Subject: Two-station welding cell

Hello,

We build machines for small steel fabricators. Many of them weld the same flat frames by hand all day and can't find enough welders. Please design a robotic arc welding cell for them: one robot arm serving two work tables, with screens, guarding and a station that cleans the torch unattended. We would build 40 a year.

The operator loads both tables, walks out, and lets the arm work through them. Frames are up to 2.1 by 0.8 m and lie flat; the wire must reach every point of them from above. Each table must take 5 kN on the middle 300 mm of its length. The arm carries 12 kg at its tool flange, crosses from table to table within 2 s, and brings the wire back to the same spot within 0.5 mm. The torch cable is 24 mm thick, its end fitting 37 mm over the corners. On other cells it snags on the work.

The cell gets 6.3 by 4.8 m of floor. Aisles run along both long sides, where passers-by need shielding from the arc up to 1.65 m. Loading is from the two ends, and anyone who walks in there must stop everything. Installers have a 300 kg hoist for the arm.

Controller and welding source (350 A) stand outside. The arm gets 200 V three-phase, 3 kW. Dust and spatter call for IP54. The arm's foot must fit four M16 bolts on a 300 mm square. The tool flange needs a 62 mm spigot and eight M4 on a 56 mm circle.

If an axis overruns at full speed, we want to renew small parts and keep the arm.

We have our own machining and welding shops. We can cut gear teeth but not grind them, and there will be no dies or permanent moulds.

# The design

**How far the wire has to go**

The frame size sets the arm. A table laid end-on to the arm would put the far end of a 2.1 m frame about 3.2 m away, so the tables lie broadside. Their middles are 1,537 mm from the waist axis, which leaves 700 mm to walk round the pedestal's foot. The far corner of a frame is then 2,230 mm from the waist.

With the wire upright, the wrist centre stands 349 mm above the wire's tip and 215 mm beside it. If the torch lies square to the reach at that corner, the wrist is 2,171 mm from the shoulder. The upper arm (840 mm) and the forearm (1,357 mm from elbow to wrist) give 2,197 mm. A 730 mm pedestal makes this possible. With the arm on the floor the same weld would need 2,330 mm.

**Fixed tables, no turntable**

A turntable with two frames back to back sweeps a 2.64 m circle, and its bearing and drive must carry both loads. Flat frames welded from above need no turning, so the tables stand still and the waist turns through 340°. The missing 20° face a long screen, clear of both tables.

**A cable that can't snag**

A torch cable outside the forearm whips and catches. This one runs inside, from the feeder on the elbow to the torch, through a 50 mm passage on the axes of J4 and J6. A liner in the tool flange leaves 44 mm, which passes the 37 mm fitting.

The wrist motors therefore sit beside the passage. At the elbow they would need two nested shafts over a metre long, turning round the cable. Near the wrist they weigh 0.68 kg each and cost J3 only 2 × 0.68 × 9.81 × 1.14 = 15 N·m. Hypoid pairs carry their drive past the cable.

**Torque, joint by joint**

The worst case is the arm stretched level with 12 kg. From estimated link masses, J2 holds (50 × 0.42 + 36 × 0.84 + 15 × 1.6 + 14 × 2.3) × 9.81 = 1,050 N·m. Its 12 N·m motor and 121:1 reducer give 12 × 121 × 0.8 = 1,160 N·m. That margin explains the short upper arm: with two equal links, the 36 kg of elbow and feeder would sit 260 mm further out and add 92 N·m.

J3 needs about 310 N·m and has 4 × 126 × 0.8 = 400. J5 gives 24 N·m. Less about 1 N·m for the wrist's own weight, that holds 12 kg up to 100 mm in front of the flange. J6 gives 10.3 N·m, or 12 kg at 87 mm off its axis. That puts 10.3 / 5.8 = 1.8 N·m on its mitre gears, which carry 2.2.

J1 uses the same motor as J2, through a 30:90 spur pair and a hollow 36.75:1 reducer, so that the harnesses rise through the middle. Stretched, the arm's inertia is about 200 kg·m². At 2,940 N·m peak it reaches 210°/s in 0.25 s, and half a turn takes 1.1 s. The longest crossing, 270° between the two near corners on the cleaner's side, takes 1.5 s.

**Play from unground teeth**

The reducers, hypoid sets and mitre gears are bought. The spur gears are hobbed here and then case-hardened, and cut thin to allow for growth in the quench. That leaves 0.08 mm of backlash on J4 and 0.064 mm on J6. With the wrist bent, the wire is 410 mm from the J4 axis, so J4 alone gives 0.08 / 85 × 410 = 0.39 mm. J6 adds 0.17 mm and J1, at full reach, 0.06 mm, and the sum misses 0.5 mm.

So the J4 bearing sits in a cup bored 0.15 mm off centre. Turning the cup closes the mesh to between 0.02 and 0.05 mm, and the sum falls to 0.47 mm at most. The cup's flange and screws lie outside the forearm, so the mesh can be reset in service.

**Stops that give way**

At full speed the stretched arm carries about 1,350 J about J1 and 1,230 J about J2. A rigid stop would pass that into the castings. On J2 a lug folds one of two soft steel cups, 24 mm across with 2.4 mm walls: π × 21.6 × 2.4 × 235 = 38 kN, over 42 mm, is 1,600 J. On J1 a screw head bends a steel tongue on a bracket, estimated at 1,600 J as well. A cup is changed by one screw, but the bracket's screws lie under the waist reducer, so the arm must come off its base first. J3 has only polyurethane buffers, good for teaching speed.

**Castings for forty arms**

Without dies, the hollow links are sand castings with 1.5° of draft and 3 mm of stock on machined faces. Base and upper arm are cast iron, the turret ductile iron. From the elbow outward the castings are aluminium A356, where iron would weigh 2.7 times as much on J2 and J3.

The forearm comes in three sections, since one core nearly a metre long and held only at its ends would sag. Its 114 mm tube with 7 mm walls sees 1,000,000 / 59,300 = 17 MPa at J3's peak, and the 80 mm neck at its root about 25 MPa. The motor hoods are printed nylon.

**Tables that carry frames and current**

A solid top would be one 320 kg plate that collects spatter. Instead, 23 steel slats at a 103 mm pitch leave 14 mm gaps, and each weighs 12 kg and can be changed alone. They lie on three 50.8 × 101.6 mm rails. If the middle rail took all 5 kN over its 1,900 mm span, it would see 52 MPa at a screw hole and sag 1.4 mm.

Slats and rail tops stay bare, because the welding current returns through them to a lug on a leg.

**Screens, beams and cables**

Tinted polycarbonate panels close the long sides from 55 up to 1,860 mm. Alone they would leave 3 mm slits beside the posts and the 55 mm below. So each panel lies against two steel jambs, welded to its posts up to 1,798 mm, and its lowest screws hold a steel skirt that ends 2 mm above the floor, on a bead of black sealant. Leads and hoses from outside come in by a notch, cut on site in one skirt and sealed round them.

Light curtains guard the open ends; either one drops the drives' contactors and stops the arc. The torch cleaner runs on air and would carry on, so its supply passes a valve beside the controller that drops with the contactors and vents the line. Reset buttons can be reached from inside, so they only ask for a restart, which is confirmed at the controller.

Motor and encoder leads enter by one plug at the base, rise through the waist and run inside the upper arm, with free loops at waist, shoulder and elbow. Welding current, gas and feeder leads follow outside the upper arm in clamps.

**Building and servicing it**

The waist is built first, then the upper arm with both reducers, the elbow, the forearm and a wrist shimmed on the bench. Motors and hoods go on joint by joint. Every gear room has a filling and a drain plug. The arm is lifted by four eyebolts onto two dowels on the anchored pedestal. Feeder and torch go on last.

**Checked against the brief**

- Volume: met; nothing needs a die or ground teeth.
- Reach from above: met, at 2,171 of 2,197 mm. At the far corners the torch can't lean in from the outer side.
- Table load: met, 52 MPa in the middle rail, and under 80 MPa in an outer one if the load sits at the slats' ends; the steel yields at 235.
- 12 kg at the flange: not shown yet. J5 and J6 hold it within either of the offsets above, but not with both in full. With the load 100 mm out, J2 needs 1,050 + 12 = 1,062 of its 1,160 N·m, on estimated masses. The links have to be weighed, and lightened if J2 falls short.
- Crossing in 2 s: met by calculation, 1.5 s at worst.
- Return within 0.5 mm: missed on paper. The spur gears use up to 0.47 mm, before the bought gears' own play, and the usual arcminute in the waist reducer alone adds 0.65 mm at the far corner. So the controller must bring each joint in from the same side every time, which is still to be programmed; what play that leaves at the wire is to be tested.
- Cable: met along the forearm. At the wrist it follows the axes but lies open on one side, and the bundle beside the upper arm stays outside. Whether either catches on a frame is to be tried over all the joints' ranges; where one does, it needs a guard.
- Floor: to be checked. The cell takes about 5.65 by 4.3 m, but the light curtains may have to stand further out, and each end has only 0.3 m left. The arm can reach past the screens, and only the controller's safe zones hold it back. So these are safety-rated and end a stopping distance short of the panels and the light curtains; that distance is to be measured.
- Shielding to 1.65 m: met along the screens, by panels, jambs and skirts. Missed at the loading ends, which are open to glare, and in the aisles beyond the end posts, where the arc shines out past them; each end needs a welding curtain that closes on those posts and bars the arc until it is drawn. Where its rail can run has to be worked out together with the light curtains' place.
- Stopping for a person: missed. The beams catch anyone who walks in, and stop arm, arc and torch cleaner, but whether the arm stops before they reach it is to be tested. The curtains end 755 mm above the floor, so leaning over them isn't sensed, nor is anyone already inside. Taller ones are needed, their height and distance worked out from the arm's stopping time. Loading one table while the other is welded would need a floor scanner. Scanners are needed anyway, to bar a restart while anyone is inside; their number and places have to be worked out, as table legs and pedestal hide parts of the floor.
- Hoist: met, 250 of 300 kg, estimated.
- Supply: 200 V met; 3 kW to be worked out over a full cycle and tested, as the motors' ratings add up to 6.8 kW. If the cycle draws too much, its accelerations must be cut.
- IP54: to be tested.
- Bolt patterns and unattended torch cleaning: met, with four M16 on a 300 mm square, a 62 mm spigot and eight M4 on 56 mm, and a reamer, sprayer and wire cutter.
- Overrun: not shown on J1 and J2. Their stops take the energy of the arm's speed, but on J2 the falling arm adds 1,050 × 42 / 140 = 315 J, which leaves 55 of the 1,600 J, on estimated masses. A motor that still drives at its peak adds 2,940 × 40 / 140 = 840 J on J1, 2,190 J in all, and more still on J2. So the cups must be made to take more, and both stops the motor's push too, unless the drives are sure to be off by then. Whether the joints further out stay sound is to be tested. Missed on J3 at full speed, and on J4 to J6, which have no hard stops. J3 to J6 need renewable stops that yield before the links meet, each sized from its joint's energy. J4 and J6 turn more than a full circle, so theirs must swing along part of the way.

One more limit: with J5 at full speed, 630°/s on J6 would ask the J6 motor for 5,480 + 675 = 6,155 rpm, against its 6,000. So J6 is held to 610°/s, which makes it 5,307 + 675 = 5,982 rpm.

The model that follows still lacks the taller light curtains, the floor scanners, the welding curtains, the stronger cups on J2 and the yielding stops on J3 to J6. They hold up its release, and so do the tests and checks still open.

design.py (build123d, millimetres) builds the pieces and their assembly, and ends with product, the parts list, where each made piece names the folder of its shop programs. Its other words: bodies: what moves as one, the first standing still; joins: how the copies of a body hold; joints: a tree, each at 0 in the pose drawn; couples: gears, screws, belts and cables; cables: drawn only; order: each copy with the way it comes from, and how far; show: about six seconds of the product at work; stands: false if it is held, hung or bolted down; mounted: what a wall, door or bench holds; carries: the load of its use; yearly: how many are made in a year; spec: the ratings, loads, sizes and flows of such a product; drives: what moves each axis; tools: tool points with their payload. Part 1 of 6:

FILE: design.py
"""Two-station arc welding cell: a six-axis hollow-wrist arm on a pedestal, two slatted tables, screens, light curtains and a torch cleaner."""

import math
from bisect import bisect
from functools import cache
from itertools import accumulate
from typing import NamedTuple

from build123d import *


# ---------------------------------------------------------------- hole patterns

WAYS = {"+X": ((0, 1, 0), (1, 0, 0)), "-X": ((0, -1, 0), (-1, 0, 0)), "+Y": ((-1, 0, 0), (0, 1, 0)),
        "-Y": ((1, 0, 0), (0, -1, 0)), "+Z": ((1, 0, 0), (0, 0, 1)), "-Z": ((1, 0, 0), (0, 0, -1))}
PITCH = {2.5: 0.45, 3: 0.5, 4: 0.7, 5: 0.8, 6: 1, 8: 1.25, 10: 1.5, 12: 1.75, 14: 2, 16: 2, 20: 2.5, 22: 1, 25: 1}  # coarse to M20, and fine above
TAP_DRILL = {2.5: 2.05, 3: 2.5, 4: 3.3, 5: 4.2, 6: 5, 8: 6.8, 10: 8.5, 12: 10.2, 14: 12, 16: 14, 20: 17.5, 22: 21}
CLEARANCE = {2.5: 2.9, 3: 3.4, 4: 4.5, 5: 5.5, 6: 6.6, 8: 9, 10: 11, 12: 13.5, 16: 18}
COUNTERBORE = {2.5: 5, 4: 8, 5: 10, 6: 11, 8: 15, 10: 18, 16: 32}
CAP_HEAD = {2.5: (4.5, 2), 3: (5.5, 2.5), 4: (7, 3), 5: (8.5, 4), 6: (10, 5), 8: (13, 6), 10: (16, 8), 12: (18, 10), 16: (24, 14)}  # ISO 4762: head, key
SUNK_HEAD = 2.24  # ISO 10642: head over thread
CAPTIVE_WASHER = (12, 1.6)  # ISO 10673, on an M6 screw
LEAD_IN, STEP_LEAD_IN = 0.5, 0.7  # at a mouth, and at a step deep in a bore
O_CORD, O_CHAMFER, O_GROOVE = 1.5, 2.2, (2, 1.2)  # an O-ring, the chamfer that squeezes it by 14%, and width and depth of the groove that does so by 20%
DRAFT = 1.5
STOCK = 3  # on the machined faces of castings


class Holes(NamedTuple):
    """Round holes or seats that open toward way at the points."""
    way: str
    points: list
    d: float
    depth: float
    thread: float = 0  # length of the thread
    cbore: tuple = ()  # diameter, depth
    lead: float = 0  # chamfer or countersink at the mouth
    fit: bool = False  # H7
    through: bool = False


class Motor(NamedTuple):
    """An AC servo motor: its flange face is z = 0 and its shaft points up."""
    flange: float
    circle: float
    pilot: float
    spigot: float
    screw: float
    ears: int
    plate: float
    shaft: float
    reach: float
    stator: float
    brake: float
    encoder: float


class Reducer(NamedTuple):
    """A two-stage cycloidal reducer: its output face is z = 0."""
    output: float
    body: float
    flange: float
    flange_from: float
    flange_to: float
    length: float
    case_circle: float
    case_screw: float
    case_count: int
    output_circle: float
    output_screw: float
    output_count: int
    bore: float
    window_circle: float  # the cranks' windows, by which the grease passes
    window: float


class Gear(NamedTuple):
    """A spur gear; shift and the thinning of its teeth are parts of the module."""
    module: float
    teeth: int
    shift: float
    thinning: float


class Pair(NamedTuple):
    pinion: Gear
    wheel: Gear


def spur_pair(module, pinion, wheel, thinning, shift=0):
    return Pair(Gear(module, pinion, shift, thinning), Gear(module, wheel, -shift, thinning))


def facing(way, at=(0, 0, 0)):
    """way: an axis by name, or the x and z directions of a slanted plane."""
    return Plane(at, *WAYS.get(way, way))


def bolt_circle(way, centre, d, count, first=0):
    turns = [math.radians(first + 360 * k / count) for k in range(count)]
    return [facing(way, centre).from_local_coords((d / 2 * math.cos(t), d / 2 * math.sin(t), 0)) for t in turns]


def grid(xs, ys, zs):
    return [Vector(x, y, z) for x in xs for y in ys for z in zs]


def level(points, **to):
    """The same pattern on a parallel face."""
    return [Vector(to.get("x", p.X), to.get("y", p.Y), to.get("z", p.Z)) for p in map(Vector, points)]


def both(size):
    return -size, size


def polar(radius, degrees):
    return radius * math.cos(math.radians(degrees)), radius * math.sin(math.radians(degrees))


def tapped(way, points, size, length, through=False):
    return Holes(way, points, size, length if through else length + math.ceil(2.5 * PITCH[size]), thread=length, through=through)


def clear(way, points, size, depth, cbore=0, sunk=False):
    return Holes(way, points, CLEARANCE[size], depth, cbore=(COUNTERBORE[size], cbore) if cbore else (),
                 lead=sunk * (SUNK_HEAD * size - CLEARANCE[size]) / 2, through=True)


def seat(way, at, d, depth, through=False):
    return Holes(way, [Vector(at)], d, depth, lead=LEAD_IN, fit=True, through=through)


def deep_seats(way, points, d, depth):
    """Seats at the end of wider bores, which the rings pass freely."""
    return Holes(way, points, d, depth, lead=STEP_LEAD_IN, fit=True)


def sealed_seat(way, at, d, depth, through=False):
    """A seat with an O-ring in the chamfer at its mouth."""
    return seat(way, at, d, depth, through)._replace(lead=O_CHAMFER)


def ports(way, points, wall):
    """Grease goes in at one and comes out at the other."""
    return tapped(way, points, 6, wall, through=True)


def channel(way, at, size, depth):
    """A long grease way, with a thread for its plug at the mouth."""
    return Holes(way, [Vector(at)], size, depth, thread=size + 4)


def zero_hole(way, at):
    """One lies on each side of a joint. At the joint's zero the two are in line, and take the pins of the mastering gauge."""
    return Holes(way, [Vector(at)], 4, 7, fit=True)


def pin_hole(z, d, across):
    """For a cross pin, through a shaft or hub that lies along z."""
    return Holes("+X", [Vector(across / 2, 0, z)], d, across, fit=True, through=True)


def recess(way, at, d, depth, through=False):
    return Holes(way, [Vector(at)], d, depth, through=through)


# ---------------------------------------------------------------- axes

PEDESTAL_H = 730
J2_X, J2_Z = 75, 425  # shoulder, from the middle of the base's face
UPPER_ARM_L = 840
J4_RISE = 215
FOREARM_L = 1340
FLANGE_X = 90
ARM_LEAN = -1
J1_RANGE = (-250, 90)
J2_RANGE = (-100, 160)  # from upright
J3_RANGE = (-235, 85)  # against the upper arm, up to where the forearm nears the shoulder; with J2, the forearm turns through more than 460 degrees against the floor

# ---------------------------------------------------------------- hard stops, which are met just past the ranges

# At full speed, stretched out and with its rated load, the arm and its rotors carry 1350 J about J1 and 1230 J about J2. These two stops yield, and are renewed after a crash.
# J1: the head of an M16 screw under the turret bends the tongue of the waist stop through 70 degrees: 40 kN over 40 mm, 1600 J.
# J2: a lug on the upper arm folds up one of two steel cups on the turret: 38 kN over 42 mm, 1600 J.
# J3: two M12 screw heads in polyurethane buffers, which stop the forearm at teaching speed.
DOG_SCREW, STOP_SCREW, STOP_THREAD, BUFFER_D, STOP_BOSS = 16, 12, 23, 30, 44
J1_STOP_R, J2_STOP_R, J3_STOP_R = 140, 140, 102
J2_STOP_ANGLE, J3_STOP_ANGLE, J2_OVERRUN = 195, 70, 2  # on the turret and the elbow, from straight up toward the front
J1_DOG_XY = polar(J1_STOP_R, 180 - sum(J1_RANGE) / 2)
CUP_D, CUP_WALL, CUP_FLOOR, CUP_Y = 24, 2.4, 4, -110
CUP_ANGLE, CUP_FOOT, CUP_MOUTH = 22, -34, 30  # a cup touches the stops' circle so far from the turret's lug; its ends, from there
CUP_REACH = CUP_ANGLE + math.degrees(math.atan2(CUP_MOUTH, J2_STOP_R - CUP_D / 2))
ARM_LUG_ANGLE = J2_STOP_ANGLE - 180 - sum(J2_RANGE) / 2
ARM_LUG_HALF = 180 - (J2_RANGE[1] - J2_RANGE[0]) / 2 - J2_OVERRUN - CUP_REACH


def round_joint(x, y, z, radius, angle):
    up, ahead = polar(radius, angle)
    return Vector(x + ahead, y, z + up)


def cup_seat(side):
    """A flank of the turret's lug: x points away from the shoulder axis, and z along the cup."""
    angle = J2_STOP_ANGLE + side * CUP_ANGLE
    return Plane(round_joint(J2_X, CUP_Y, J2_Z, J2_STOP_R, angle), round_joint(0, 0, 0, 1, angle), round_joint(0, 0, 0, 1, angle + 90 * side)).offset(CUP_FOOT)


# ---------------------------------------------------------------- bought drives, all

LARGE_MOTOR = Motor(130, 145, 110, 6, 8, 4, 12, 24, 42, 150, 40, 30)
ELBOW_MOTOR = Motor(90, 100, 80, 6, 6, 4, 10, 14, 35, 115, 35, 28)
ROLL_MOTOR = Motor(60, 70, 50, 3, 5, 4, 7, 14, 28, 70, 27, 18)
WRIST_MOTOR = Motor(40, 46, 30, 2.5, 4, 2, 5, 8, 25, 75, 30, 20)
J1_REDUCER = Reducer(176, 199, 250, 26, 54, 74, 229, 10, 8, 140, 10, 12, 71, 104, 20)
J2_REDUCER = Reducer(160, 186, 221, 16, 40, 80, 204, 8, 12, 126, 10, 12, 42, 76, 20)
J3_REDUCER = Reducer(118, 133, 159, 14, 34, 66, 146, 6, 12, 92, 8, 12, 28, 50, 14)
PILOT_DEPTH = 4  # of a reducer's output in its link
PLAY, WIDE_PLAY = 0.04, 0.15  # of a spigot that centres a gear or bearing, and of one that only places a link
TIGHT = 0.012  # of a shaft in a hub; the fit centres the gear, and a cross pin drives it
K5, M5, K7, N7 = 0.006, 0.01, 0.004, 0.012  # ISO 286: how tight a ball bearing sits on its journal and in its seat; a ring that a shim holds is a push fit, K7
G6, H5 = 0.02, 0.006  # the play of a ring that slides onto its journal, and of one that centres a gear
NIP = 0.03  # each ring of a thin bearing is measured, and gets the shim that leaves its seat this much short, so that the screws clamp it
J1_RATIO, J2_RATIO, J3_RATIO = 36.75, 121, 126
J4_HYPOID, J5_HYPOID, J6_HYPOID = (3, 36), (1, 75), (4, 36)  # teeth of pinion and wheel
# Backlash: 0.08 on J4's pair, which the eccentric ring takes down to between 0.02 and 0.05, and 0.064 on J6's fixed centres; up to 0.25 and 0.18 at the wire, with the wrist bent.
J1_GEARS, J4_GEARS, J6_GEARS = spur_pair(2, 30, 90, 0.02), spur_pair(2, 17, 85, 0.02), spur_pair(0.8, 15, 87, 0.04, shift=0.2)
SHIM_T = 0.5  # the middle of a set in steps of 0.02; each hypoid and mitre gear has a shim that sets its mesh, and each shaft one that preloads its bearings
MESH_GAP = 0.3  # between the pitch faces of the bought hypoid and mitre gears
BEARING_6900, BEARING_6000, BEARING_6001 = (10, 22, 6, 13.8), (10, 26, 8, 15.1), (12, 28, 8, 17.1)  # bore, outside, width, inner ring
BEARING_7902, BEARING_7903, BEARING_7905, BEARING_6812 = (15, 28, 7, 21.5), (17, 30, 7, 23.5), (25, 42, 9, 33), (60, 78, 10, 68)
SHIMS = {22: 16, 26: 20, 28: 23, 30: 25, 42: 35, 65: 60.1, 76: 71}  # outside: bore
J4_BEARING, WRIST_BEARING = (55, 120, 15, 85), (60, 76, 8, 68)
J4_INNER_CIRCLE, J4_OUTER_CIRCLE = 65, 105
TUBE_SEAL, J4_SEAL, WRIST_SEAL, LINER_SEAL = (58, 75, 8), (80, 92, 7), (65, 71, 3), (48, 54, 3)
KEYS = {24: (8, 3), 14: (5, 2), 8: (2, 0.8)}  # DIN 6885: width, and height over the shaft
SHAFT_ENDS = {24: (8, 19), 14: (5, 12.5)}  # DIN 332 centre hole: thread and its length
INPUT_GEARS = {"J2": (J2_REDUCER, LARGE_MOTOR, 91, 12), "J3": (J3_REDUCER, ELBOW_MOTOR, 100, 29)}  # its reach from the motor's face, and how deep its draw bolt lies
PASSAGE = 50  # for the torch cable, from the elbow to the flange


def centres(gears):
    return gears.wheel.module * (gears.pinion.teeth + gears.wheel.teeth) / 2


def tip(gear):
    return gear.module * (gear.teeth + 2 + 2 * gear.shift)


def ratio(gears):
    return gears.wheel.teeth / gears.pinion.teeth


# ---------------------------------------------------------------- base

BASE_W, BASE_CORNER, BASE_FLANGE_T, BASE_BOLTS = 343, 24, 22, 300
BASE_H, BASE_ROOF, BASE_WALL = 165, 140, 10
BASE_FOOT, BASE_NECK = (320, 115), (268, 130)  # width and corner radius of the cone's ends
BOX_X, BOX_W, BOX_STEP = -245, 210, -178
BOX_LOW, BOX_MID, BOX_HIGH = 158, 182, 215
BOX_RIM = 18
BOX_PLATE_T, GASKET_T, GASKET_WINDOW = 4.76, 1.5, (170, 182)
PLATE_BACK = BOX_X - 0.8 * GASKET_T  # the gasket is squeezed by a fifth
PLATE_FACE = PLATE_BACK - BOX_PLATE_T
PLUG_Z, PLUG_WINDOW, PLUG_FLANGE, PLUG_SCREWS = 150, (82, 35), (113, 43), (103, 32)  # a heavy-duty connector of size 16B
TUBE_D, TUBE_BORE, TUBE_L, TUBE_FLANGE, TUBE_FLANGE_T, TUBE_CIRCLE = 60, 52, 124, 84, 5, 72
TUBE_TRACK, SEAL_CONE = (110, 121), 3  # the lip seal's track, and the length of a cone that leads a shaft into its seal
TUBE_Z = 148
J1_OUTPUT_Z = BASE_H - PILOT_DEPTH
BOARD, BOARD_T, BOARD_HOLES, BOARD_Z, BOARD_STAND = (100, 50), 1.6, (90, 40), 58, 12
BOARD_PLUGS = 32  # from its middle, the battery's and the encoders' plug
BATTERY_BOX, BATTERY_HOLES, BATTERY_Z, BATTERY_LEAD_Z = (64, 60, 20), 76, 85, 103
HARNESS_D, HARNESS_X, HARNESS_Y, CLAMP_OFFSET = 16, -100, 13, 26  # where the two harnesses are clamped under the roof
TUBE_BUSH_L, TUBE_BUSH_BORE, TUBE_BUSH_WAYS = 10, 40, [(5, -9), (-5, 9)]  # keeps dust out of the base, and doesn't grip the harnesses
WAIST_LOOP = (-34, 122, 128, 25)  # each harness's slack in the base: where it turns aside, how far it reaches ahead and aside, and its lowest level
STUD_Y, STUD_Z, STUD_D, STUD_L = 69, 92, 16, 15
OUTLET_D, OUTLET_L, OUTLET_RISE = 30, 64, 38  # the welding bundle leaves the base at this slope, and stays under the turret's sweep
OUTLET = Plane((-153, 0, 150), (1, 0, 0), (0, -polar(1, OUTLET_RISE)[0], polar(1, OUTLET_RISE)[1]))
STOP_PLAN, STOP_T = [(102, 54), (132, 54), (172, 24), (232, 24)], 10  # half of the waist's stop, on the front of the neck
STOP_H, STOP_EYE, STOP_ROOT = 48, 208, (180, 200)
TONGUE_TIP, TONGUE_W, TONGUE_FILLET, STOP_RIB_T, STOP_SLIT, STOP_SLIT_END = 127, 20, 8, 20, 4, 176  # the tongue stands back from its root, over a slit
BASE_CORNER_HOLES, BASE_DOWEL, EYE_SEAT = (112, 155), (10, 24), (26, 2)
EARTH_BOSS, EARTH_RISE = 22, 2

BASE_BOLT_HOLES = clear("+Z", grid(both(BASE_BOLTS / 2), both(BASE_BOLTS / 2), [BASE_FLANGE_T]), 16, BASE_FLANGE_T, cbore=2)
BASE_PILOT = seat("+Z", (0, 0, BASE_H), J1_REDUCER.output + WIDE_PLAY, PILOT_DEPTH)
BASE_TUBE_BORE = recess("-Z", (0, 0, TUBE_Z), TUBE_D + PLAY, J1_OUTPUT_Z - TUBE_Z, through=True)._replace(lead=O_CHAMFER)
BASE_TUBE_RECESS = recess("-Z", (0, 0, BASE_ROOF), TUBE_FLANGE + 4, TUBE_Z - BASE_ROOF)
BASE_TUBE_HOLES = tapped("-Z", bolt_circle("+Z", (0, 0, TUBE_Z), TUBE_CIRCLE, 4, 45), 4, 8)
BASE_OUTPUT_HOLES = clear("-Z", bolt_circle("+Z", (0, 0, BASE_ROOF), J1_REDUCER.output_circle, J1_REDUCER.output_count, 15), 10, J1_OUTPUT_Z - BASE_ROOF, cbore=2)
BASE_CLAMP_HOLES = tapped("-Z", grid([HARNESS_X], both(HARNESS_Y + CLAMP_OFFSET), [BASE_ROOF]), 6, 18)
EARTH_WASHER = (6.4, 11, 0.7)  # DIN 6798 A
EARTH_HOLE = tapped("-Z", [Vector(-80, -72, BASE_ROOF - EARTH_RISE)], 6, 12)  # in a spot-faced boss that stays bare
BASE_DOWELS = Holes("-Z", [Vector(*BASE_CORNER_HOLES[::-1], 0) * side for side in (1, -1)], BASE_DOWEL[0], BASE_DOWEL[1] / 2 + 2, fit=True)
BASE_EYE_HOLES = tapped("-Z", grid(*map(both, BASE_CORNER_HOLES), [0]), 10, BASE_FLANGE_T, through=True)  # for four eyebolts, which come off after lifting
BASE_STOP_HOLES = tapped("+Z", grid([114], (-39, -13, 13, 39), [BASE_H]), 10, 18)
J1_WELL = recess("+Z", (0, -52, J1_OUTPUT_Z), 8, 15)  # under a window of the reducer's output
J1_DRAIN = channel("-Y", (0, -139, J1_OUTPUT_Z - 10), 10, 139 + J1_WELL.points[0].Y)
BASE_ZERO = zero_hole("+Y", (0, 137, BASE_H - 10))
BOX_HOLES = tapped("-X", grid([BOX_X], both(BOX_W / 2 - 12), (25, 105, 185)), 5, 12)
BOX_PLUG_HOLES = tapped("-X", grid([PLATE_FACE], both(PLUG_SCREWS[0] / 2), [PLUG_Z + z for z in both(PLUG_SCREWS[1] / 2)]), 4, BOX_PLATE_T, through=True)
BOX_BATTERY_HOLES = tapped("-X", grid([PLATE_FACE], both(BATTERY_HOLES / 2), [BATTERY_Z]), 4, BOX_PLATE_T, through=True)
BOX_STANDOFF_HOLES = Holes("-X", grid([PLATE_FACE], both(BOARD_HOLES[0] / 2), [BOARD_Z + z for z in both(BOARD_HOLES[1] / 2)]), 4.2, BOX_PLATE_T, through=True)

# ---------------------------------------------------------------- turret

TURRET_Z = J1_OUTPUT_Z + J1_REDUCER.flange_to
TURRET_R, TURRET_BRIM, TURRET_TOP_R, TURRET_FLOOR = 132, 246, 110, 275
DRUM_R, DRUM_Y = 132, -96
DRUM_FEET = ((-72, 235), (108, 228))
MOTOR_LAND, MOTOR_LAND_R = 136, 10
J1_MOTOR_ANGLE, J1_MOTOR_Z = 135, 280
J1_MOTOR_XY = polar(centres(J1_GEARS), J1_MOTOR_ANGLE)
MOTOR_PAD = [(-112, -62), (-190, -5), (-187, 70), (-150, 150), (-128, 162), (-45, 162), (-16, 135), (-12, 0)]
J1_WHEEL_Z, J1_WHEEL_W, J1_WHEEL_BORE, J1_WHEEL_CIRCLE = 240, 18, 72, 94
J1_SPIGOT_L = 6  # of the centre gear in the wheel; it shuts the bearing in under the wheel's lip
J1_CHAMBER_D, J1_CHAMBER_Z, J1_LOBE_D, J1_LOBE_Z = 192, 262, 72, 224
J1_PINION_Z, J1_PINION_W, J1_PINION_HUB = 237.5, 23, 40
SHAFT_SHOULDER, END_WASHER = 7, (8.4, 32, 3)
CABLE_NOTCH = (66, 335, -33)  # width, top, back
J2_OUTPUT_Y, J2_MOTOR_Y = -116, -17
J2_CASE_Y = J2_OUTPUT_Y + J2_REDUCER.flange_to
J2_MOTOR_RECESS = 180
HOOD_R, HOOD_Y, HOOD_WALL, HOOD_EDGE = 136, 208, 3, 14
HOOD_LINE = [(-108, 553), (-190, 498), (-190, 474), (-45, 474), (-10, 322), (164, 322)]  # behind and below the arc
HOOD_SEAM = ((-72, 565), (2, 345))  # y, z
HOOD_CUT = ((-190, 112), (-52, -34))  # x, y
HOOD_GATE = ((-172, -10), (-60, 120), (400, 504))  # lets the hood pass over the waist motor
HOOD_LUG_R, HOOD_LUG_D, HOOD_LUG_T = 120, 30, 8
SPLICE = (44, 30, 24, 56)  # connector block: length, width, height, screw spacing
POWER_SPLICE, ELBOW_SPLICE = (44, 36, 40, SPLICE[3]), (88, 30, 24, 100)
SOCKET_L, SOCKET_PITCH, PLUG_GRIP, LEAD_PLUG_L = 7, 22, 6, 26  # round connectors with coupling nuts
DOG_EAR, DOG_EAR_TOP = (52, 24), 244  # its width, and how far it stands past the dog
DRUM_LUG, DRUM_LUG_Y, FLANK_W = (-15, 15), -122, 15.875  # from a cup's axis inward and outward, its face, and the end mill's width beside it
DRUM_LUG_FOOT = (44, 8)  # x, where it runs into the brim

TURRET_PILOT = sealed_seat("-Z", (0, 0, TURRET_Z), J1_REDUCER.body + PLAY, J1_REDUCER.length - J1_REDUCER.flange_to + 1)
TURRET_CHAMBER = recess("-Z", (0, 0, TURRET_Z), J1_CHAMBER_D, J1_CHAMBER_Z - TURRET_Z)
TURRET_SEAL_SEAT = seat("-Z", (0, 0, J1_CHAMBER_Z), TUBE_SEAL[1], TUBE_SEAL[2])
TURRET_CABLE_BORE = recess("-Z", (0, 0, J1_CHAMBER_Z), TUBE_D + 2, J1_MOTOR_Z + 10 - J1_CHAMBER_Z)
TURRET_CASE_HOLES = tapped("-Z", bolt_circle("+Z", (0, 0, TURRET_Z), J1_REDUCER.case_circle, J1_REDUCER.case_count, 22.5), 10, 19.5)
J1_MOTOR_PILOT = sealed_seat("+Z", (*J1_MOTOR_XY, J1_MOTOR_Z), LARGE_MOTOR.pilot + PLAY, LARGE_MOTOR.spigot + 1)
J1_LOBE = recess("+Z", (*J1_MOTOR_XY, J1_MOTOR_Z), J1_LOBE_D, J1_MOTOR_Z - J1_LOBE_Z)
J1_MOTOR_HOLES = tapped("+Z", bolt_circle("+Z", (*J1_MOTOR_XY, J1_MOTOR_Z), LARGE_MOTOR.circle, 4, 45), 8, 10)
DRUM_SHROUD = recess("-Y", (J2_X, DRUM_Y, J2_Z), J2_REDUCER.flange + 3, J2_CASE_Y - DRUM_Y)
DRUM_PILOT = sealed_seat("-Y", (J2_X, J2_CASE_Y, J2_Z), J2_REDUCER.body + PLAY, J2_REDUCER.length - J2_REDUCER.flange_to + 1)
DRUM_MOTOR_RECESS = recess("+Y", (J2_X, 0, J2_Z), J2_MOTOR_RECESS, -J2_MOTOR_Y)
DRUM_WEB = J2_MOTOR_Y - J2_CASE_Y - DRUM_PILOT.depth
DRUM_MOTOR_PILOT = sealed_seat("+Y", (J2_X, J2_MOTOR_Y, J2_Z), LARGE_MOTOR.pilot + PLAY, DRUM_WEB, through=True)
DRUM_MOTOR_HOLES = tapped("+Y", bolt_circle("+Y", (J2_X, J2_MOTOR_Y, J2_Z), LARGE_MOTOR.circle, 4, 45), 8, 10)
DRUM_CASE_HOLES = clear("+Y", bolt_circle("+Y", (J2_X, 0, J2_Z), J2_REDUCER.case_circle, J2_REDUCER.case_count, 15), 8, -J2_CASE_Y, cbore=14)
DRUM_HOOD_HOLES = tapped("+Y", bolt_circle("+Y", (J2_X, 0, J2_Z), 2 * HOOD_LUG_R, 6, 30)[1:4], 5, 12)
TURRET_SPLICE_HOLES = tapped("+Y", grid([J2_X + x for x in (-10, SPLICE[3] - 10)], [0], [295]), 4, 10)
J1_FILL = ports("+Z", [Vector(45, 62, TURRET_FLOOR)], TURRET_FLOOR - J1_CHAMBER_Z)._replace(cbore=(12, 4))
J2_FILL = ports("+Y", [Vector(J2_X + 78, J2_MOTOR_Y, J2_Z)], DRUM_WEB)
J1_DOG_HOLE = tapped("-Z", [Vector(*J1_DOG_XY, TURRET_Z)], DOG_SCREW, DOG_EAR_TOP - TURRET_Z, through=True)
CUP_SEATS = [cup_seat(side) for side in (-1, 1)]
CUP_HOLES = [tapped((tuple(flank.x_dir), tuple(flank.z_dir)), [flank.origin], 6, 14) for flank in CUP_SEATS]
TURRET_ZEROS = zero_hole("+Y", (0, TURRET_R + 1, TURRET_Z + 13)), zero_hole("+X", (J2_X + DRUM_R - 1, -70, J2_Z))
TURRET_CLAMP_PAD = recess("+Z", (-100, -19, J1_MOTOR_Z + 2 * STOCK + 1), 24, 4)
TURRET_CLAMP_HOLE = tapped("+Z", [TURRET_CLAMP_PAD.points[0] - (0, 0, TURRET_CLAMP_PAD.depth)], 6, 18)

# ---------------------------------------------------------------- upper arm: z along it, from the shoulder

ARM_PARTING, ARM_WALL, ARM_SECTION = -152, 7, (6, 2.3)
SHOULDER_R, HEAD_R = 128, 88
ARM_ROWS = [(s, x0, x1, outer, inner, ARM_SECTION, ARM_PARTING) for s, x0, x1, outer, inner in [
    (-SHOULDER_R, -SHOULDER_R, SHOULDER_R, -218, -124), (30, -132, 124, -222, -124), (95, -144, 103, -225, -126), (170, -160, 64, -228, -128),
    (270, -177, 30, -231, -128), (380, -185, 10, -233, -128), (470, -184, 3, -233, -128), (590, -174, 12, -230, -128),
    (700, -151, 38, -224, -128), (780, -122, 68, -219, -126), (825, -96, 86, -216, -124), (UPPER_ARM_L + HEAD_R, -HEAD_R, HEAD_R, -211, -124)]]
ARM_FACET = [(-196, -140), (-223, 420), (-192, 940)]  # y, z: the arc of the flat band along the outer side
ARM_FLUTE, FLUTE_R, FLUTE_Y = [(-25, 60), (-88, 400), (-35, 740)], 50, -210  # x, z: the arc of the hollow along that band; its radius and its floor
SHOULDER_BOSS, HEAD_BOSS, ARM_FLANGE_Y = 240, 168, -146
J3_OUTPUT_Y = -108
SHOULDER_Y, HEAD_Y = J2_OUTPUT_Y + PILOT_DEPTH, J3_OUTPUT_Y + PILOT_DEPTH
CORE_HOLES, CORE_HOLE_D = [(-50, 175), (-88, 430), (-45, 705)], 46  # x, z on the inner face
ARM_INNER_FACE, GROMMET_TILT, GROMMET_SPINS = -128, 50, both(35)  # the harness enters by the first hole and leaves by the last, at a slant and toward the rear
SHOULDER_HOLE, HEAD_HOLE, HEAD_PLUG_Y = 80, 44, -195
END_CAPS, END_CAP_Y = {"J2": (90, 10), "J3": (52, 8)}, -143  # shut the reducers' grease rooms behind their outputs
HARNESS_CLIP = 42  # from the middle hole's plug to the harness that it holds
ARM_CLAMPS, CLAMP_BOSS, CLAMP_Y = [(-92, 55), (-98, 700)], 34, -216
BUNDLE_D, CLAMP_T, CLAMP_W = 24, 5, 26
ARM_LUG, ARM_LUG_Y = (126, 155), -99  # radii and face of the lug that meets the cups

SHOULDER_PILOT = seat("+Y", (0, SHOULDER_Y, 0), J2_REDUCER.output + WIDE_PLAY, PILOT_DEPTH)
SHOULDER_HOLES = tapped("+Y", bolt_circle("+Y", (0, J2_OUTPUT_Y, 0), J2_REDUCER.output_circle, J2_REDUCER.output_count), 10, 19)
HEAD_PILOT = seat("+Y", (0, HEAD_Y, UPPER_ARM_L), J3_REDUCER.output + WIDE_PLAY, PILOT_DEPTH)
HEAD_HOLES = tapped("+Y", bolt_circle("+Y", (0, J3_OUTPUT_Y, UPPER_ARM_L), J3_REDUCER.output_circle, J3_REDUCER.output_count), 8, 18)
ARM_CLAMP_HOLES = tapped("-Y", [Vector(x, CLAMP_Y, z) for x, z in ARM_CLAMPS], 6, 13)
CAP_SEATS = [seat("+Y", (0, face, z), d, face - END_CAP_Y) for face, z, (d, _) in zip((J2_OUTPUT_Y, J3_OUTPUT_Y), (0, UPPER_ARM_L), END_CAPS.values())]
J2_DRAIN = channel("+X", (SHOULDER_BOSS / 2, J2_OUTPUT_Y - 8, -16), 10, 80)
J3_DRAIN = channel("+X", (HEAD_BOSS / 2, J3_OUTPUT_Y - 8, UPPER_ARM_L - 12), 6, 62)
ARM_STOP_HOLE = tapped("+Y", [round_joint(0, HEAD_Y, UPPER_ARM_L, J3_STOP_R, J3_STOP_ANGLE + sum(J3_RANGE) / 2 + 180)], STOP_SCREW, STOP_THREAD)
ARM_EARTH_HOLE = tapped("+Y", [Vector(-110, ARM_INNER_FACE + 2 * EARTH_RISE, 250)], 6, 2 * EARTH_RISE + ARM_WALL + 1, through=True)  # in a spot-faced boss that stays bare
ARM_ZEROS = zero_hole("+X", (SHOULDER_BOSS / 2, SHOULDER_Y - 6, 0)), zero_hole("-X", (-HEAD_BOSS / 2, HEAD_Y - 10, UPPER_ARM_L))
ARM_PADS = [(ARM_STOP_HOLE.points[0], STOP_BOSS), (ARM_EARTH_HOLE.points[0], EARTH_BOSS + 4)]

# ---------------------------------------------------------------- elbow: from the J3 axis

BARREL_R, BARREL_Y, PAD_Z = 90, -84, 94
J3_CASE_Y = J3_OUTPUT_Y + J3_REDUCER.flange_to
J3_WEB = 18
GEAR_HEAD_R, GEAR_NOSE_R, GEAR_REAR, GEAR_CREASE, GEAR_FRONT = 118, 80, 130, 193, 272
CHIN_ROWS = [(z, x0, x1, -near, far, 4, 0) for z, x0, x1, near, far in [
    (-80, -10, 34, 60, 10), (-48, 0, 122, 72, 34), (0, 40, 192, 76, 54), (45, 84, 236, 77, 64), (90, 132, 260, 77, 66), (140, 140, 262, 72, 66), (185, 150, 250, 60, 56)]]
CHIN_TIP = (58, -68)  # x, z: where its rim is blunted
CHIN_ROOM, CHIN_ROOM_Y = [(112, 8), (118, -12), (160, 12), (204, 58), (214, 94), (150, 94), (112, 46)], (-58, 38)  # a dry pocket under the gear room
CHIN_MOUTH = [(115, 8), (120, -5), (157, 16), (183, 43), (115, 43)]  # where it opens on the motors' side
NECK_LINE = [(-BARREL_R, 0), (-BARREL_R, PAD_Z + 5), (75, PAD_Z + 5), (84, PAD_Z - 4), (150, PAD_Z - 4), (150, 28), polar(BARREL_R, -20)]  # x, z
J3_LAND_D = 168
BUMP = [(123, 74), (175, 54), (231, 68), (264, 110), (258, 178), (228, 200), (123, 200)]  # x, z
COUNTER_ANGLE = 35  # from straight under the forearm
COUNTER_Y, COUNTER_Z = polar(centres(J4_GEARS), COUNTER_ANGLE)[1], J4_RISE - polar(centres(J4_GEARS), COUNTER_ANGLE)[0]
J4_CHAMBER_D, J4_BELLY_D, J4_CHAMBER_X, J4_THROAT, J4_LOBE_D = 182, 214, 234, 96, 72
J4_BEARING_X, J4_WHEEL_X, J4_WHEEL_W, J4_WHEEL_WEB = 260, 210, 20, 12
J4_RING_X, J4_RING_D, J4_RING_T, J4_OFFSET, J4_PINION_D = 190, 66, 12, 16, 16
J4_HUB_D, J4_HUB_L, J4_PIN = 22, 11, (5, 20)
J4_MOTOR_AT = (J4_RING_X - MESH_GAP - J4_PINION_D / 2, 124, COUNTER_Z - J4_OFFSET)  # on the housing's land
J4_FLANGE_D, J4_FLANGE_T, J4_FLANGE_SPIGOT, J4_NUT = 82, 12, 6, (32, 6)  # between land and motor; it clamps the pinion's bearings
ECCENTRIC_D, ECCENTRIC_PLAY, ECCENTRIC = 126, 0.12, polar(0.15, COUNTER_ANGLE)  # a cup that holds the J4 bearing off centre; turned by its flange, it shifts the forearm toward the countershaft
ECCENTRIC_FLOOR, ECCENTRIC_FLANGE, ECCENTRIC_CIRCLE, ECCENTRIC_STEPS = 8, (150, 6), 139, 24  # its screws lie outside the forearm, and take it at every 15 degrees
COUNTER_FRONT = 236
BACK_PLATE_T, BACK_PLATE_R, BACK_LOBE_R, BACK_CIRCLE = 12, 107, 50, 198
FACE_MILL, FACE_LOW, FACE_LOBE = 80, 98, (50, 112)  # the milled land behind the gear housing
J4_HOOD, J4_HOOD_L, J4_HOOD_SCREWS = [(134, 80), (176, 64), (224, 76), (252, 114), (247, 172), (223, 189), (134, 189)], 122 + J4_FLANGE_T, [(146, 176), (236, 160), (237, 114)]
J4_HOOD_SLOT = (24, 125)  # open to the rim, so that the hood slides over the motor's plugs
SEAL_RING_D, SEAL_RING_NOSE, SEAL_RING_X = 128, 122, 300
CHIN_PAD_AT, CHIN_PAD_SLOPE, CHIN_PAD, CHIN_PAD_L = (239, 0, 43), 36, (20, 36), 46  # a cast rib under the chin for the bundle's clamp, from the parting on: its face looks so far down
CHIN_PAD_FOOT = Plane(CHIN_PAD_AT, round_joint(0, 0, 0, 1, 90 + CHIN_PAD_SLOPE), (0, -1, 0))
CHIN_CLAMP = Plane(Plane(CHIN_PAD_AT, CHIN_PAD_FOOT.z_dir, CHIN_PAD_FOOT.x_dir).location * Rot(0, DRAFT, 0) * Pos(CHIN_PAD_L - CLAMP_OFFSET - 6, 0, 0))
FEEDER_Z, FEEDER_X, FEEDER_W, FEEDER_BASE_H, FEEDER_H = 134, (-312, 18), 190, 45, 190
BRACKET_T, BRACKET_X, BRACKET_Y, BRACKET_R = 6.35, (-238, 80), (-84, 84), 6.5
BRACKET_TAB, BRACKET_TAB_Y, BRACKET_DROP = 84, -56, 66
SPACER_D, SPACER_L = 22, FEEDER_Z - BRACKET_T - PAD_Z
FEEDER_INLET, FEEDER_INLET_D, TAB_HOLE_D, TAB_HOLE_Z = (-165, 24), 40, 22, 42
FEEDER_KNOBS = [(22, 298), (66, 298), (-22, 298), (-62, 222)]  # y, z
FEEDER_SWITCHES, SOCKET_SCREW_CIRCLE = [(-72, 298), (-72, 270)], 61
FEEDER_PLUGS = [(-70, 270), (-6, 298), (32, 298), (70, 298)]

BARREL_SHROUD = recess("-Y", (0, BARREL_Y, 0), J3_REDUCER.flange + 3, J3_CASE_Y - BARREL_Y)
BARREL_PILOT = sealed_seat("-Y", (0, J3_CASE_Y, 0), J3_REDUCER.body + PLAY, J3_REDUCER.length - J3_REDUCER.flange_to + 1)
BARREL_MOTOR_PILOT = sealed_seat("+Y", (0, 0, 0), ELBOW_MOTOR.pilot + PLAY, J3_WEB, through=True)
BARREL_MOTOR_HOLES = tapped("+Y", bolt_circle("+Y", (0, 0, 0), ELBOW_MOTOR.circle, 4, 45), 6, 12)
BARREL_CASE_HOLES = clear("+Y", bolt_circle("+Y", (0, 0, 0), J3_REDUCER.case_circle, J3_REDUCER.case_count, 15), 6, -J3_CASE_Y, cbore=18)
PAD_HOLES = tapped("+Z", grid((-72, 60), (-60, -22), [PAD_Z]), 8, 17)
J4_SEAT = sealed_seat("+X", (GEAR_FRONT, ECCENTRIC[0], J4_RISE + ECCENTRIC[1]), ECCENTRIC_D + ECCENTRIC_PLAY, GEAR_FRONT - J4_BEARING_X + ECCENTRIC_FLOOR + 0.5)
J4_THROAT_BORE = recess("+X", (GEAR_FRONT - J4_SEAT.depth, 0, J4_RISE), J4_THROAT, GEAR_FRONT - J4_SEAT.depth - J4_CHAMBER_X, through=True)
J4_SEAT_HOLES = tapped("+X", bolt_circle("+X", J4_SEAT.points[0], ECCENTRIC_CIRCLE, ECCENTRIC_STEPS), 5, 12)
COUNTER_POCKET = recess("-X", (J4_RING_X, COUNTER_Y, COUNTER_Z), 42, COUNTER_FRONT - 2 - J4_RING_X)
COUNTER_SEAT = deep_seats("-X", [Vector(COUNTER_FRONT - 2, COUNTER_Y, COUNTER_Z)], BEARING_6001[1] - K7, BEARING_6001[2] + 2 + SHIM_T)
COUNTER_RELIEF = recess("-X", (COUNTER_FRONT + BEARING_6001[2] + SHIM_T, COUNTER_Y, COUNTER_Z), 22, 1.5)
BACK_POINTS = [*(p for k, p in enumerate(bolt_circle("+X", (GEAR_REAR, 0, J4_RISE), BACK_CIRCLE, 8, 0)) if k not in (6, 7)),
               *bolt_circle("+X", (GEAR_REAR, COUNTER_Y, COUNTER_Z), 2 * BACK_LOBE_R - 14, 4, 0)[::3], bolt_circle("+X", (GEAR_REAR, 0, J4_RISE), BACK_CIRCLE, 1, 260)[0]]
BACK_HOLES = tapped("-X", BACK_POINTS, 5, 11)
BACK_DOWEL, BACK_DOWEL_ANGLE = (5, 16), 22.5  # a round dowel places the back plate, and a diamond pin opposite clocks it
BACK_DOWELS = Holes("-X", bolt_circle("+X", (GEAR_REAR, 0, J4_RISE), BACK_CIRCLE, 2, BACK_DOWEL_ANGLE), BACK_DOWEL[0], BACK_DOWEL[1] / 2, fit=True)
J4_PINION_SEAT = sealed_seat("+Y", J4_MOTOR_AT, BEARING_7905[1] - K7, J4_FLANGE_SPIGOT + 2 * BEARING_7905[2] + SHIM_T)
J4_MOTOR_BORE = recess("+Y", J4_MOTOR_AT, 34, J4_MOTOR_AT[1] - COUNTER_Y - 18)
J4_MOTOR_HOLES = tapped("+Y", bolt_circle("+Y", J4_MOTOR_AT, ROLL_MOTOR.circle, 4, 45), 5, 13)
J4_HOOD_HOLES = tapped("+Y", [Vector(x, J4_MOTOR_AT[1], z) for x, z in J4_HOOD_SCREWS], 4, 10)
CHIN_CLAMP_HOLE = tapped((tuple(CHIN_CLAMP.x_dir), tuple(CHIN_CLAMP.z_dir)), [CHIN_CLAMP.origin], 6, 13)
ELBOW_CLAMP_HOLE = tapped("+Y", [Vector(-45, 0, 84)], 6, 13)
J3_FILL = ports("+Y", [Vector(0, 0, 56)], J3_WEB)
ELBOW_STOP_HOLE, ELBOW_STOP_BOSS = tapped("-Y", [round_joint(0, BARREL_Y - 6, 0, J3_STOP_R, J3_STOP_ANGLE)], STOP_SCREW, STOP_THREAD), 34
ELBOW_ZEROS = zero_hole("-X", (1 - BARREL_R, -66, 0)), zero_hole("+Z", (GEAR_REAR + 12, 0, J4_RISE + GEAR_HEAD_R))
BACK_X = GEAR_REAR - BACK_PLATE_T
J4_PORTS = ports("-X", bolt_circle("+X", (BACK_X, 0, J4_RISE), 150, 2, 70), BACK_PLATE_T)
PLATE_TUBE_BORE = sealed_seat("-X", (BACK_X, 0, J4_RISE), TUBE_D + PLAY, BACK_PLATE_T, through=True)
PLATE_SEAT = seat("+X", (GEAR_REAR, COUNTER_Y, COUNTER_Z), BEARING_6001[1] - K7, BEARING_6001[2] + SHIM_T)
PLATE_RELIEF = recess("+X", (GEAR_REAR - PLATE_SEAT.depth, COUNTER_Y, COUNTER_Z), 22, 1)
PLATE_HOLES = clear("+X", BACK_POINTS, 5, BACK_PLATE_T)
PLATE_DOWELS = BACK_DOWELS._replace(way="+X", depth=BACK_PLATE_T, through=True)
PLATE_TUBE_HOLES = tapped("-X", bolt_circle("+X", (BACK_X, 0, J4_RISE), TUBE_CIRCLE, 4, 45), 4, 8)
PLATE_SPLICE_HOLES = tapped("-X", grid([BACK_X], [66], [J4_RISE + z for z in both(ELBOW_SPLICE[3] / 2)]), 4, 7.5)
FEEDER_POINTS = grid((-222, -112), (-26, 66), [FEEDER_Z - BRACKET_T])

# ---------------------------------------------------------------- forearm: along the J4 axis, from above J3

FOREARM_D, FOREARM_WALL = 114, 7
ROOT_FACE = J4_BEARING_X + J4_BEARING[2]
ROOT_NECK_END, ROOT_END, TUBE_END, WRIST_FACE = 302, 505, 905, FOREARM_L - 115
JOINT_SPIGOT, JOINT_SPIGOT_L, JOINT_CIRCLE, JOINT_BORE, JOINT_THIN, JOINT_THICK = 100, 3, 80, 56, 12, 20
JOINT_SEAT, JOINT_SEAT_STOCK, JOINT_SEAT_W = 94, 2, 4  # the face under the screws' washers is cut from inside the bore
WRIST_BASE_BORE, SIDE_Y, SIDE_H = 96, -55, 104
SCOOP = [(1088, 64), (1122, -8), (WRIST_FACE, -34), (WRIST_FACE + 40, -34), (WRIST_FACE + 40, 64)]  # x, y
WRIST_FLANGE_T, WRIST_FLANGE_Y, WRIST_FLANGE_R = 20, (-113, -34), 8
WRIST_WINDOW, WRIST_WINDOW_D = 955, 32
WRIST_HOOD_X, WRIST_HOOD_Y, WRIST_HOOD_SCREW = (912, 1201), -118, (1066, -86)
STRAP_T, STRAP_W, STRAP_R, STRAP_L = 3.04, 24, 3, 40
WRIST_SPLICE_X = 1016
LEAD_D, LEAD_CLAMP = 11, (994, -10)  # the forearm harness, and x, z where it is clamped

# ---------------------------------------------------------------- wrist: from the point where J4, J5 and J6 meet

WRIST_R = 47
ARM_ROOT, ARM_ROOT_T = WRIST_FACE - FOREARM_L, 8
ARM_INNER, ARM_OUTER, COVER_EDGE = -59, -101, 2
RETAINER_T, RETAINER_CIRCLE = 4, 84
# The two wheels face each other, and each pinion lies 5 nearer its own. With teeth, J5's tips stand 0.95 off its pitch faces, J6's pinion's 2.25 and its wheel's 1.95: each pinion clears the other wheel by 1.8 or more.
PINIONS = [(-78, 21), (-83, -21)]  # y, z of the J5 and J6 hypoid pinions
PINION_D, PINION_BEARINGS, PINION_TEETH, SLEEVE_IN = 10, (-112, -53), (-32, -16), 2.5  # over its teeth a head is 14.5 at most, and passes the front bearing's bore of 15
PINION_COLLAR, PINION_STEP = 19.5, -64  # between the bearings; and where the bore narrows to the front one's seat
RING_D, RING_T, RING_CIRCLE, J5_RING_WEB, WRIST_CHAMBER = 70, 6, 46, 4, 72
J5_BEARING_BACK = ARM_INNER - WRIST_BEARING[2]
TRUNNION_END = J5_BEARING_BACK - SHIM_T
J5_RING_BACK = TRUNNION_END - SHIM_T
J6_RING_FACE = PINIONS[1][0] - PINION_D / 2 - MESH_GAP
COVER_T, COVER_TAIL, COVER_SPIGOT = 6, 12, 6
CHEEK_R, CHEEK_Y, CHEEK_END, CHEEK_TIP = 34, (-54, -26), 74, 22
HOUSING_X, HOUSING_NOSE = (48, 78), (32, 3)
SHAFT_Y = -centres(J6_GEARS)
SHAFT_BEARINGS, COLLAR_D, SHAFT_STEP, BORE_CAP = (20, 44, 50), 12.2, 16, (24, 7)  # behind the step the bore is as wide as its cap
MITRE_BORE, MITRE_TOE, MITRE_HEEL, MITRE_BACK, MITRE_HUB = 8, 7, 10, 20, 17  # module 1.25, 16 teeth
WRIST_PIN, MITRE_PIN_Z, MITRE_WAY = (3, 16), 15.5, 22.5
CROSS_FLANGE, CROSS_PILOT, CROSS_CIRCLE = (40, 5), 24, 33  # for the J6 hypoid wheel, which comes off over the cover's bearing
J6_RING_WEB = RING_T - 1
CROSS_FACE = SHAFT_Y - J6_RING_FACE + RING_T - J6_RING_WEB - SHIM_T  # from the mitre gears' apex
J6_CHAMBER_D, J6_CHAMBER_X, J6_WHEEL_X, J6_WHEEL_W, J6_WHEEL_CIRCLE = 72, 54, 58, 10, 55
J6_BEARING_X = HOUSING_X[1] - WRIST_BEARING[2]
J6_SPLIT = J6_BEARING_X + 3.5  # wheel and flange meet in the bearing's bore, which centres both
TOOL_SPIGOT, TOOL_CIRCLE = 62, 56  # the tool flange: 62 h7, 8 x M4 and a 4 H7 dowel on 56

ARM_BOLTS = [*grid([ARM_ROOT], [-42], both(43)), *grid([ARM_ROOT], [-106], both(44))]
ROOT_HOLES = tapped("-Z", bolt_circle("+Z", (0, 0, ROOT_FACE), J4_INNER_CIRCLE, 8, 22.5), 5, 15)
ROOT_JOINT_HOLES = tapped("+Z", bolt_circle("+Z", (0, 0, ROOT_END), JOINT_CIRCLE, 6), 6, 15)
TUBE_REAR_HOLES = clear("-Z", bolt_circle("+Z", (0, 0, ROOT_END), JOINT_CIRCLE, 6), 6, JOINT_THIN + 1)
TUBE_ACCESS_HOLES = Holes("+Z", bolt_circle("+Z", (0, 0, TUBE_END), JOINT_CIRCLE, 6), CAPTIVE_WASHER[0] + 1.5, JOINT_THICK + 1, through=True)
TUBE_FRONT_HOLES = tapped("+Z", bolt_circle("+Z", (0, 0, TUBE_END), JOINT_CIRCLE, 6, 30), 6, 15)
WRIST_BASE_REAR_HOLES = clear("-X", bolt_circle("+X", (TUBE_END, 0, 0), JOINT_CIRCLE, 6, 30), 6, JOINT_THIN + 1)
JOINT_DOWEL, JOINT_DOWEL_XY = (5, 14), polar(45, 18)  # clocks each forearm joint
ROOT_DOWEL, TUBE_REAR_DOWEL, TUBE_FRONT_DOWEL, WRIST_BASE_DOWEL = (Holes(way, [Vector(at)], JOINT_DOWEL[0], JOINT_DOWEL[1] / 2 + 1, fit=True) for way, at in (
    ("+Z", (*JOINT_DOWEL_XY, ROOT_END)), ("-Z", (*JOINT_DOWEL_XY, ROOT_END)), ("+Z", (*JOINT_DOWEL_XY, TUBE_END)), ("-X", (TUBE_END, *JOINT_DOWEL_XY))))
WRIST_MOTOR_PILOTS = Holes("+X", [Vector(WRIST_FACE, y, z) for y, z in PINIONS], WRIST_MOTOR.pilot + PLAY, WRIST_FLANGE_T, lead=LEAD_IN, fit=True, through=True)
WRIST_MOTOR_HOLES = tapped("+X", [p for y, z in PINIONS for p in bolt_circle("+X", (WRIST_FACE, y, z), WRIST_MOTOR.circle, 2, math.copysign(45, z))], 4, WRIST_FLANGE_T, through=True)
WRIST_BASE_ARM_HOLES = tapped("+X", level(ARM_BOLTS, x=WRIST_FACE), 5, 13.5)
WRIST_WINDOW_HOLE = recess("-Y", (WRIST_WINDOW, SIDE_Y, 0), WRIST_WINDOW_D, 11, through=True)
STRAP_HOLES = tapped("-Y", grid([WRIST_HOOD_SCREW[0]], [SIDE_Y], both(34)), 4, 8)
WRIST_SPLICE_HOLES = tapped("-Y", grid([WRIST_SPLICE_X + x for x in both(SPLICE[3] / 2)], [SIDE_Y], [30]), 4, 8)

LEAD_CLAMP_HOLE = tapped("-Y", [Vector(LEAD_CLAMP[0], SIDE_Y, LEAD_CLAMP[1] - CLAMP_OFFSET)], 6, 13)
J5_SEAT = seat("+Y", (0, ARM_INNER, 0), WRIST_BEARING[1], WRIST_BEARING[2] + SHIM_T - NIP)
J5_RETAINER_HOLES = tapped("+Y", bolt_circle("+Y", (0, ARM_INNER, 0), RETAINER_CIRCLE, 8), 3, 7)
J5_CHAMBER = sealed_seat("-Y", (0, ARM_OUTER, 0), WRIST_CHAMBER + PLAY, ARM_INNER - J5_SEAT.depth - ARM_OUTER, through=True)
COVER_HOLES = tapped("-Y", [*bolt_circle("-Y", (0, ARM_OUTER, 0), RETAINER_CIRCLE - 1, 8, 22.5)[1::5], *bolt_circle("-Y", (0, ARM_OUTER, 0), RETAINER_CIRCLE - 1, 3, 0)[1:],
                            Vector(RETAINER_CIRCLE / 2 - 0.5, ARM_OUTER, 0), Vector(-52, ARM_OUTER, 0)], 3, 8)
ARM_ROOT_HOLES = clear("-X", ARM_BOLTS, 5, ARM_ROOT_T)
SLEEVE_SEATS = Holes("-X", [Vector(ARM_ROOT, y, z) for y, z in PINIONS], 34, SLEEVE_IN, lead=LEAD_IN, fit=True)
REAR_SEATS = deep_seats("-X", level(SLEEVE_SEATS.points, x=ARM_ROOT + SLEEVE_IN), BEARING_7903[1] - K7, PINION_STEP - ARM_ROOT - SLEEVE_IN)
FRONT_SEATS = deep_seats("-X", level(SLEEVE_SEATS.points, x=PINION_STEP), BEARING_7902[1] - K7, PINION_BEARINGS[1] + BEARING_7902[2] + SHIM_T - PINION_STEP)
PINION_BORES = Holes("-X", SLEEVE_SEATS.points, 17, -20 - ARM_ROOT)
COVER_SEAT = seat("+Y", (0, ARM_OUTER + COVER_SPIGOT, 0), BEARING_6900[1] - K7, BEARING_6900[2] + SHIM_T)
COVER_RELIEF = recess("+Y", (0, ARM_OUTER + COVER_SPIGOT - COVER_SEAT.depth, 0), 18, 1)
J5_FILL = ports("-Y", [Vector(24, ARM_OUTER - COVER_T, 0)], COVER_T + COVER_SPIGOT)
J5_DRAIN = ports("-Z", [Vector(0, PINIONS[0][0], -WRIST_R - 0.5)], WRIST_R - WRIST_CHAMBER / 2 + 1.5)
J6_PORTS = channel("-Z", (0, SHAFT_Y, -CHEEK_R - 1), 6, CHEEK_R - 7), ports("-Z", [Vector(J6_WHEEL_X + 4, 0, -WRIST_R - 1)], WRIST_R - J6_CHAMBER_D / 2 + 2)  # at the mitre gears and at the wheel
WRIST_ARM_ZERO = zero_hole("+Z", (0, -80, WRIST_R + 0.5))
HOUSING_ZEROS = zero_hole("+Z", (0, SHAFT_Y, CHEEK_R + 0.5)), zero_hole("+Z", (J6_WHEEL_X + 4, 0, WRIST_R + 0.5))
COVER_SCREW_HOLES = clear("-Y", level(COVER_HOLES.points, y=ARM_OUTER - COVER_T), 3, COVER_T, sunk=True)
NOSE_Y = J5_RING_BACK - HOUSING_NOSE[1]
CROSS_SEAT = seat("-Y", (0, NOSE_Y, 0), BEARING_6000[1] - K7, SHAFT_Y - MITRE_BACK + SHIM_T - NOSE_Y)
CROSS_BORE = recess("-Y", (0, NOSE_Y, 0), MITRE_WAY, SHAFT_Y - NOSE_Y)
J5_RING_HOLES = tapped("-Y", bolt_circle("-Y", (0, TRUNNION_END, 0), RING_CIRCLE, 6, 30), 4, 9.5)
J5_PIN, J5_PIN_SHANK = (4, 10), 6  # the pilot centres the J5 wheel, and two diamond pins share its torque with the screws
J5_RING_DOWELS = Holes("-Y", bolt_circle("-Y", (0, TRUNNION_END, 0), RING_CIRCLE, 2), J5_PIN[0], J5_PIN_SHANK + 1, fit=True)
SHAFT_MOUTH = Holes("-X", [Vector(-CHEEK_R, SHAFT_Y, 0)], BORE_CAP[0], SHAFT_STEP + CHEEK_R, fit=True)
SHAFT_SEAT = deep_seats("-X", [Vector(SHAFT_STEP, SHAFT_Y, 0)], BEARING_6900[1] - K7, SHAFT_BEARINGS[-1] + BEARING_6900[2] + SHIM_T - SHAFT_STEP)
SHAFT_BORE = recess("-X", (-CHEEK_R, SHAFT_Y, 0), 19, J6_WHEEL_X + J6_WHEEL_W + 0.5 + CHEEK_R)
J6_SEAT = seat("+X", (HOUSING_X[1], 0, 0), WRIST_BEARING[1], J5_SEAT.depth)
J6_CHAMBER = recess("+X", (HOUSING_X[1], 0, 0), J6_CHAMBER_D, HOUSING_X[1] - J6_CHAMBER_X)
J6_THROAT = recess("+X", (J6_CHAMBER_X, 0, 0), PASSAGE, J6_CHAMBER_X - HOUSING_X[0] + 2, through=True)
J6_SEAL_SEAT = seat("+X", (J6_CHAMBER_X, 0, 0), *LINER_SEAL[1:])
J6_RETAINER_HOLES = tapped("+X", bolt_circle("+X", (HOUSING_X[1], 0, 0), RETAINER_CIRCLE, 8, 22.5), 3, 7)

# ---------------------------------------------------------------- turned pieces: (diameter, end) outside and inside, from z = start


class Turned(NamedTuple):
    start: float
    outside: list  # a step with two diameters is a cone
    inside: list = []
    edge: float = LEAD_IN


CABLE_TUBE = Turned(-TUBE_FLANGE_T, [(TUBE_FLANGE, 0), (TUBE_D - G6, TUBE_TRACK[0] - 2), (TUBE_D - G6, TUBE_SEAL[0], TUBE_TRACK[0]), (TUBE_SEAL[0], TUBE_TRACK[1]), (TUBE_SEAL[0], TUBE_SEAL[0] - SEAL_CONE, TUBE_L)],
                    [(TUBE_BORE, TUBE_L)])
CABLE_TUBE_HOLES = clear("-Z", bolt_circle("+Z", (0, 0, -TUBE_FLANGE_T), TUBE_CIRCLE, 4, 45), 4, TUBE_FLANGE_T)
J1_WHEEL = Turned(0, [(tip(J1_GEARS.wheel), J1_WHEEL_W)], [(BEARING_6812[1] - N7, J1_SPIGOT_L + BEARING_6812[2]), (J1_WHEEL_BORE, J1_WHEEL_W)])  # the cable tube slides into its bearing
J1_WHEEL_HOLES = clear("+Z", bolt_circle("+Z", (0, 0, J1_WHEEL_W), J1_WHEEL_CIRCLE, 6), 6, J1_WHEEL_W, cbore=7)
J1_PINION_L = J1_MOTOR_Z - SHAFT_SHOULDER - J1_PINION_Z
J1_PINION = Turned(0, [(tip(J1_GEARS.pinion), J1_PINION_W), (J1_PINION_HUB, J1_PINION_L)], [(LARGE_MOTOR.shaft + 0.02, J1_PINION_L)])
J1_KEYWAY = (KEYS[LARGE_MOTOR.shaft][0], LARGE_MOTOR.shaft / 2 + KEYS[LARGE_MOTOR.shaft][1] + 0.3)
CUP_L = CUP_MOUTH - CUP_FOOT
CRUSH_CUP = Turned(0, [(CUP_D, CUP_L)])
CUP_BORE = recess("+Z", (0, 0, CUP_L), CUP_D - 2 * CUP_WALL, CUP_L - CUP_FLOOR)._replace(lead=LEAD_IN)
CUP_SCREW_HOLE = clear("+Z", [Vector(0, 0, CUP_FLOOR)], 6, CUP_FLOOR)
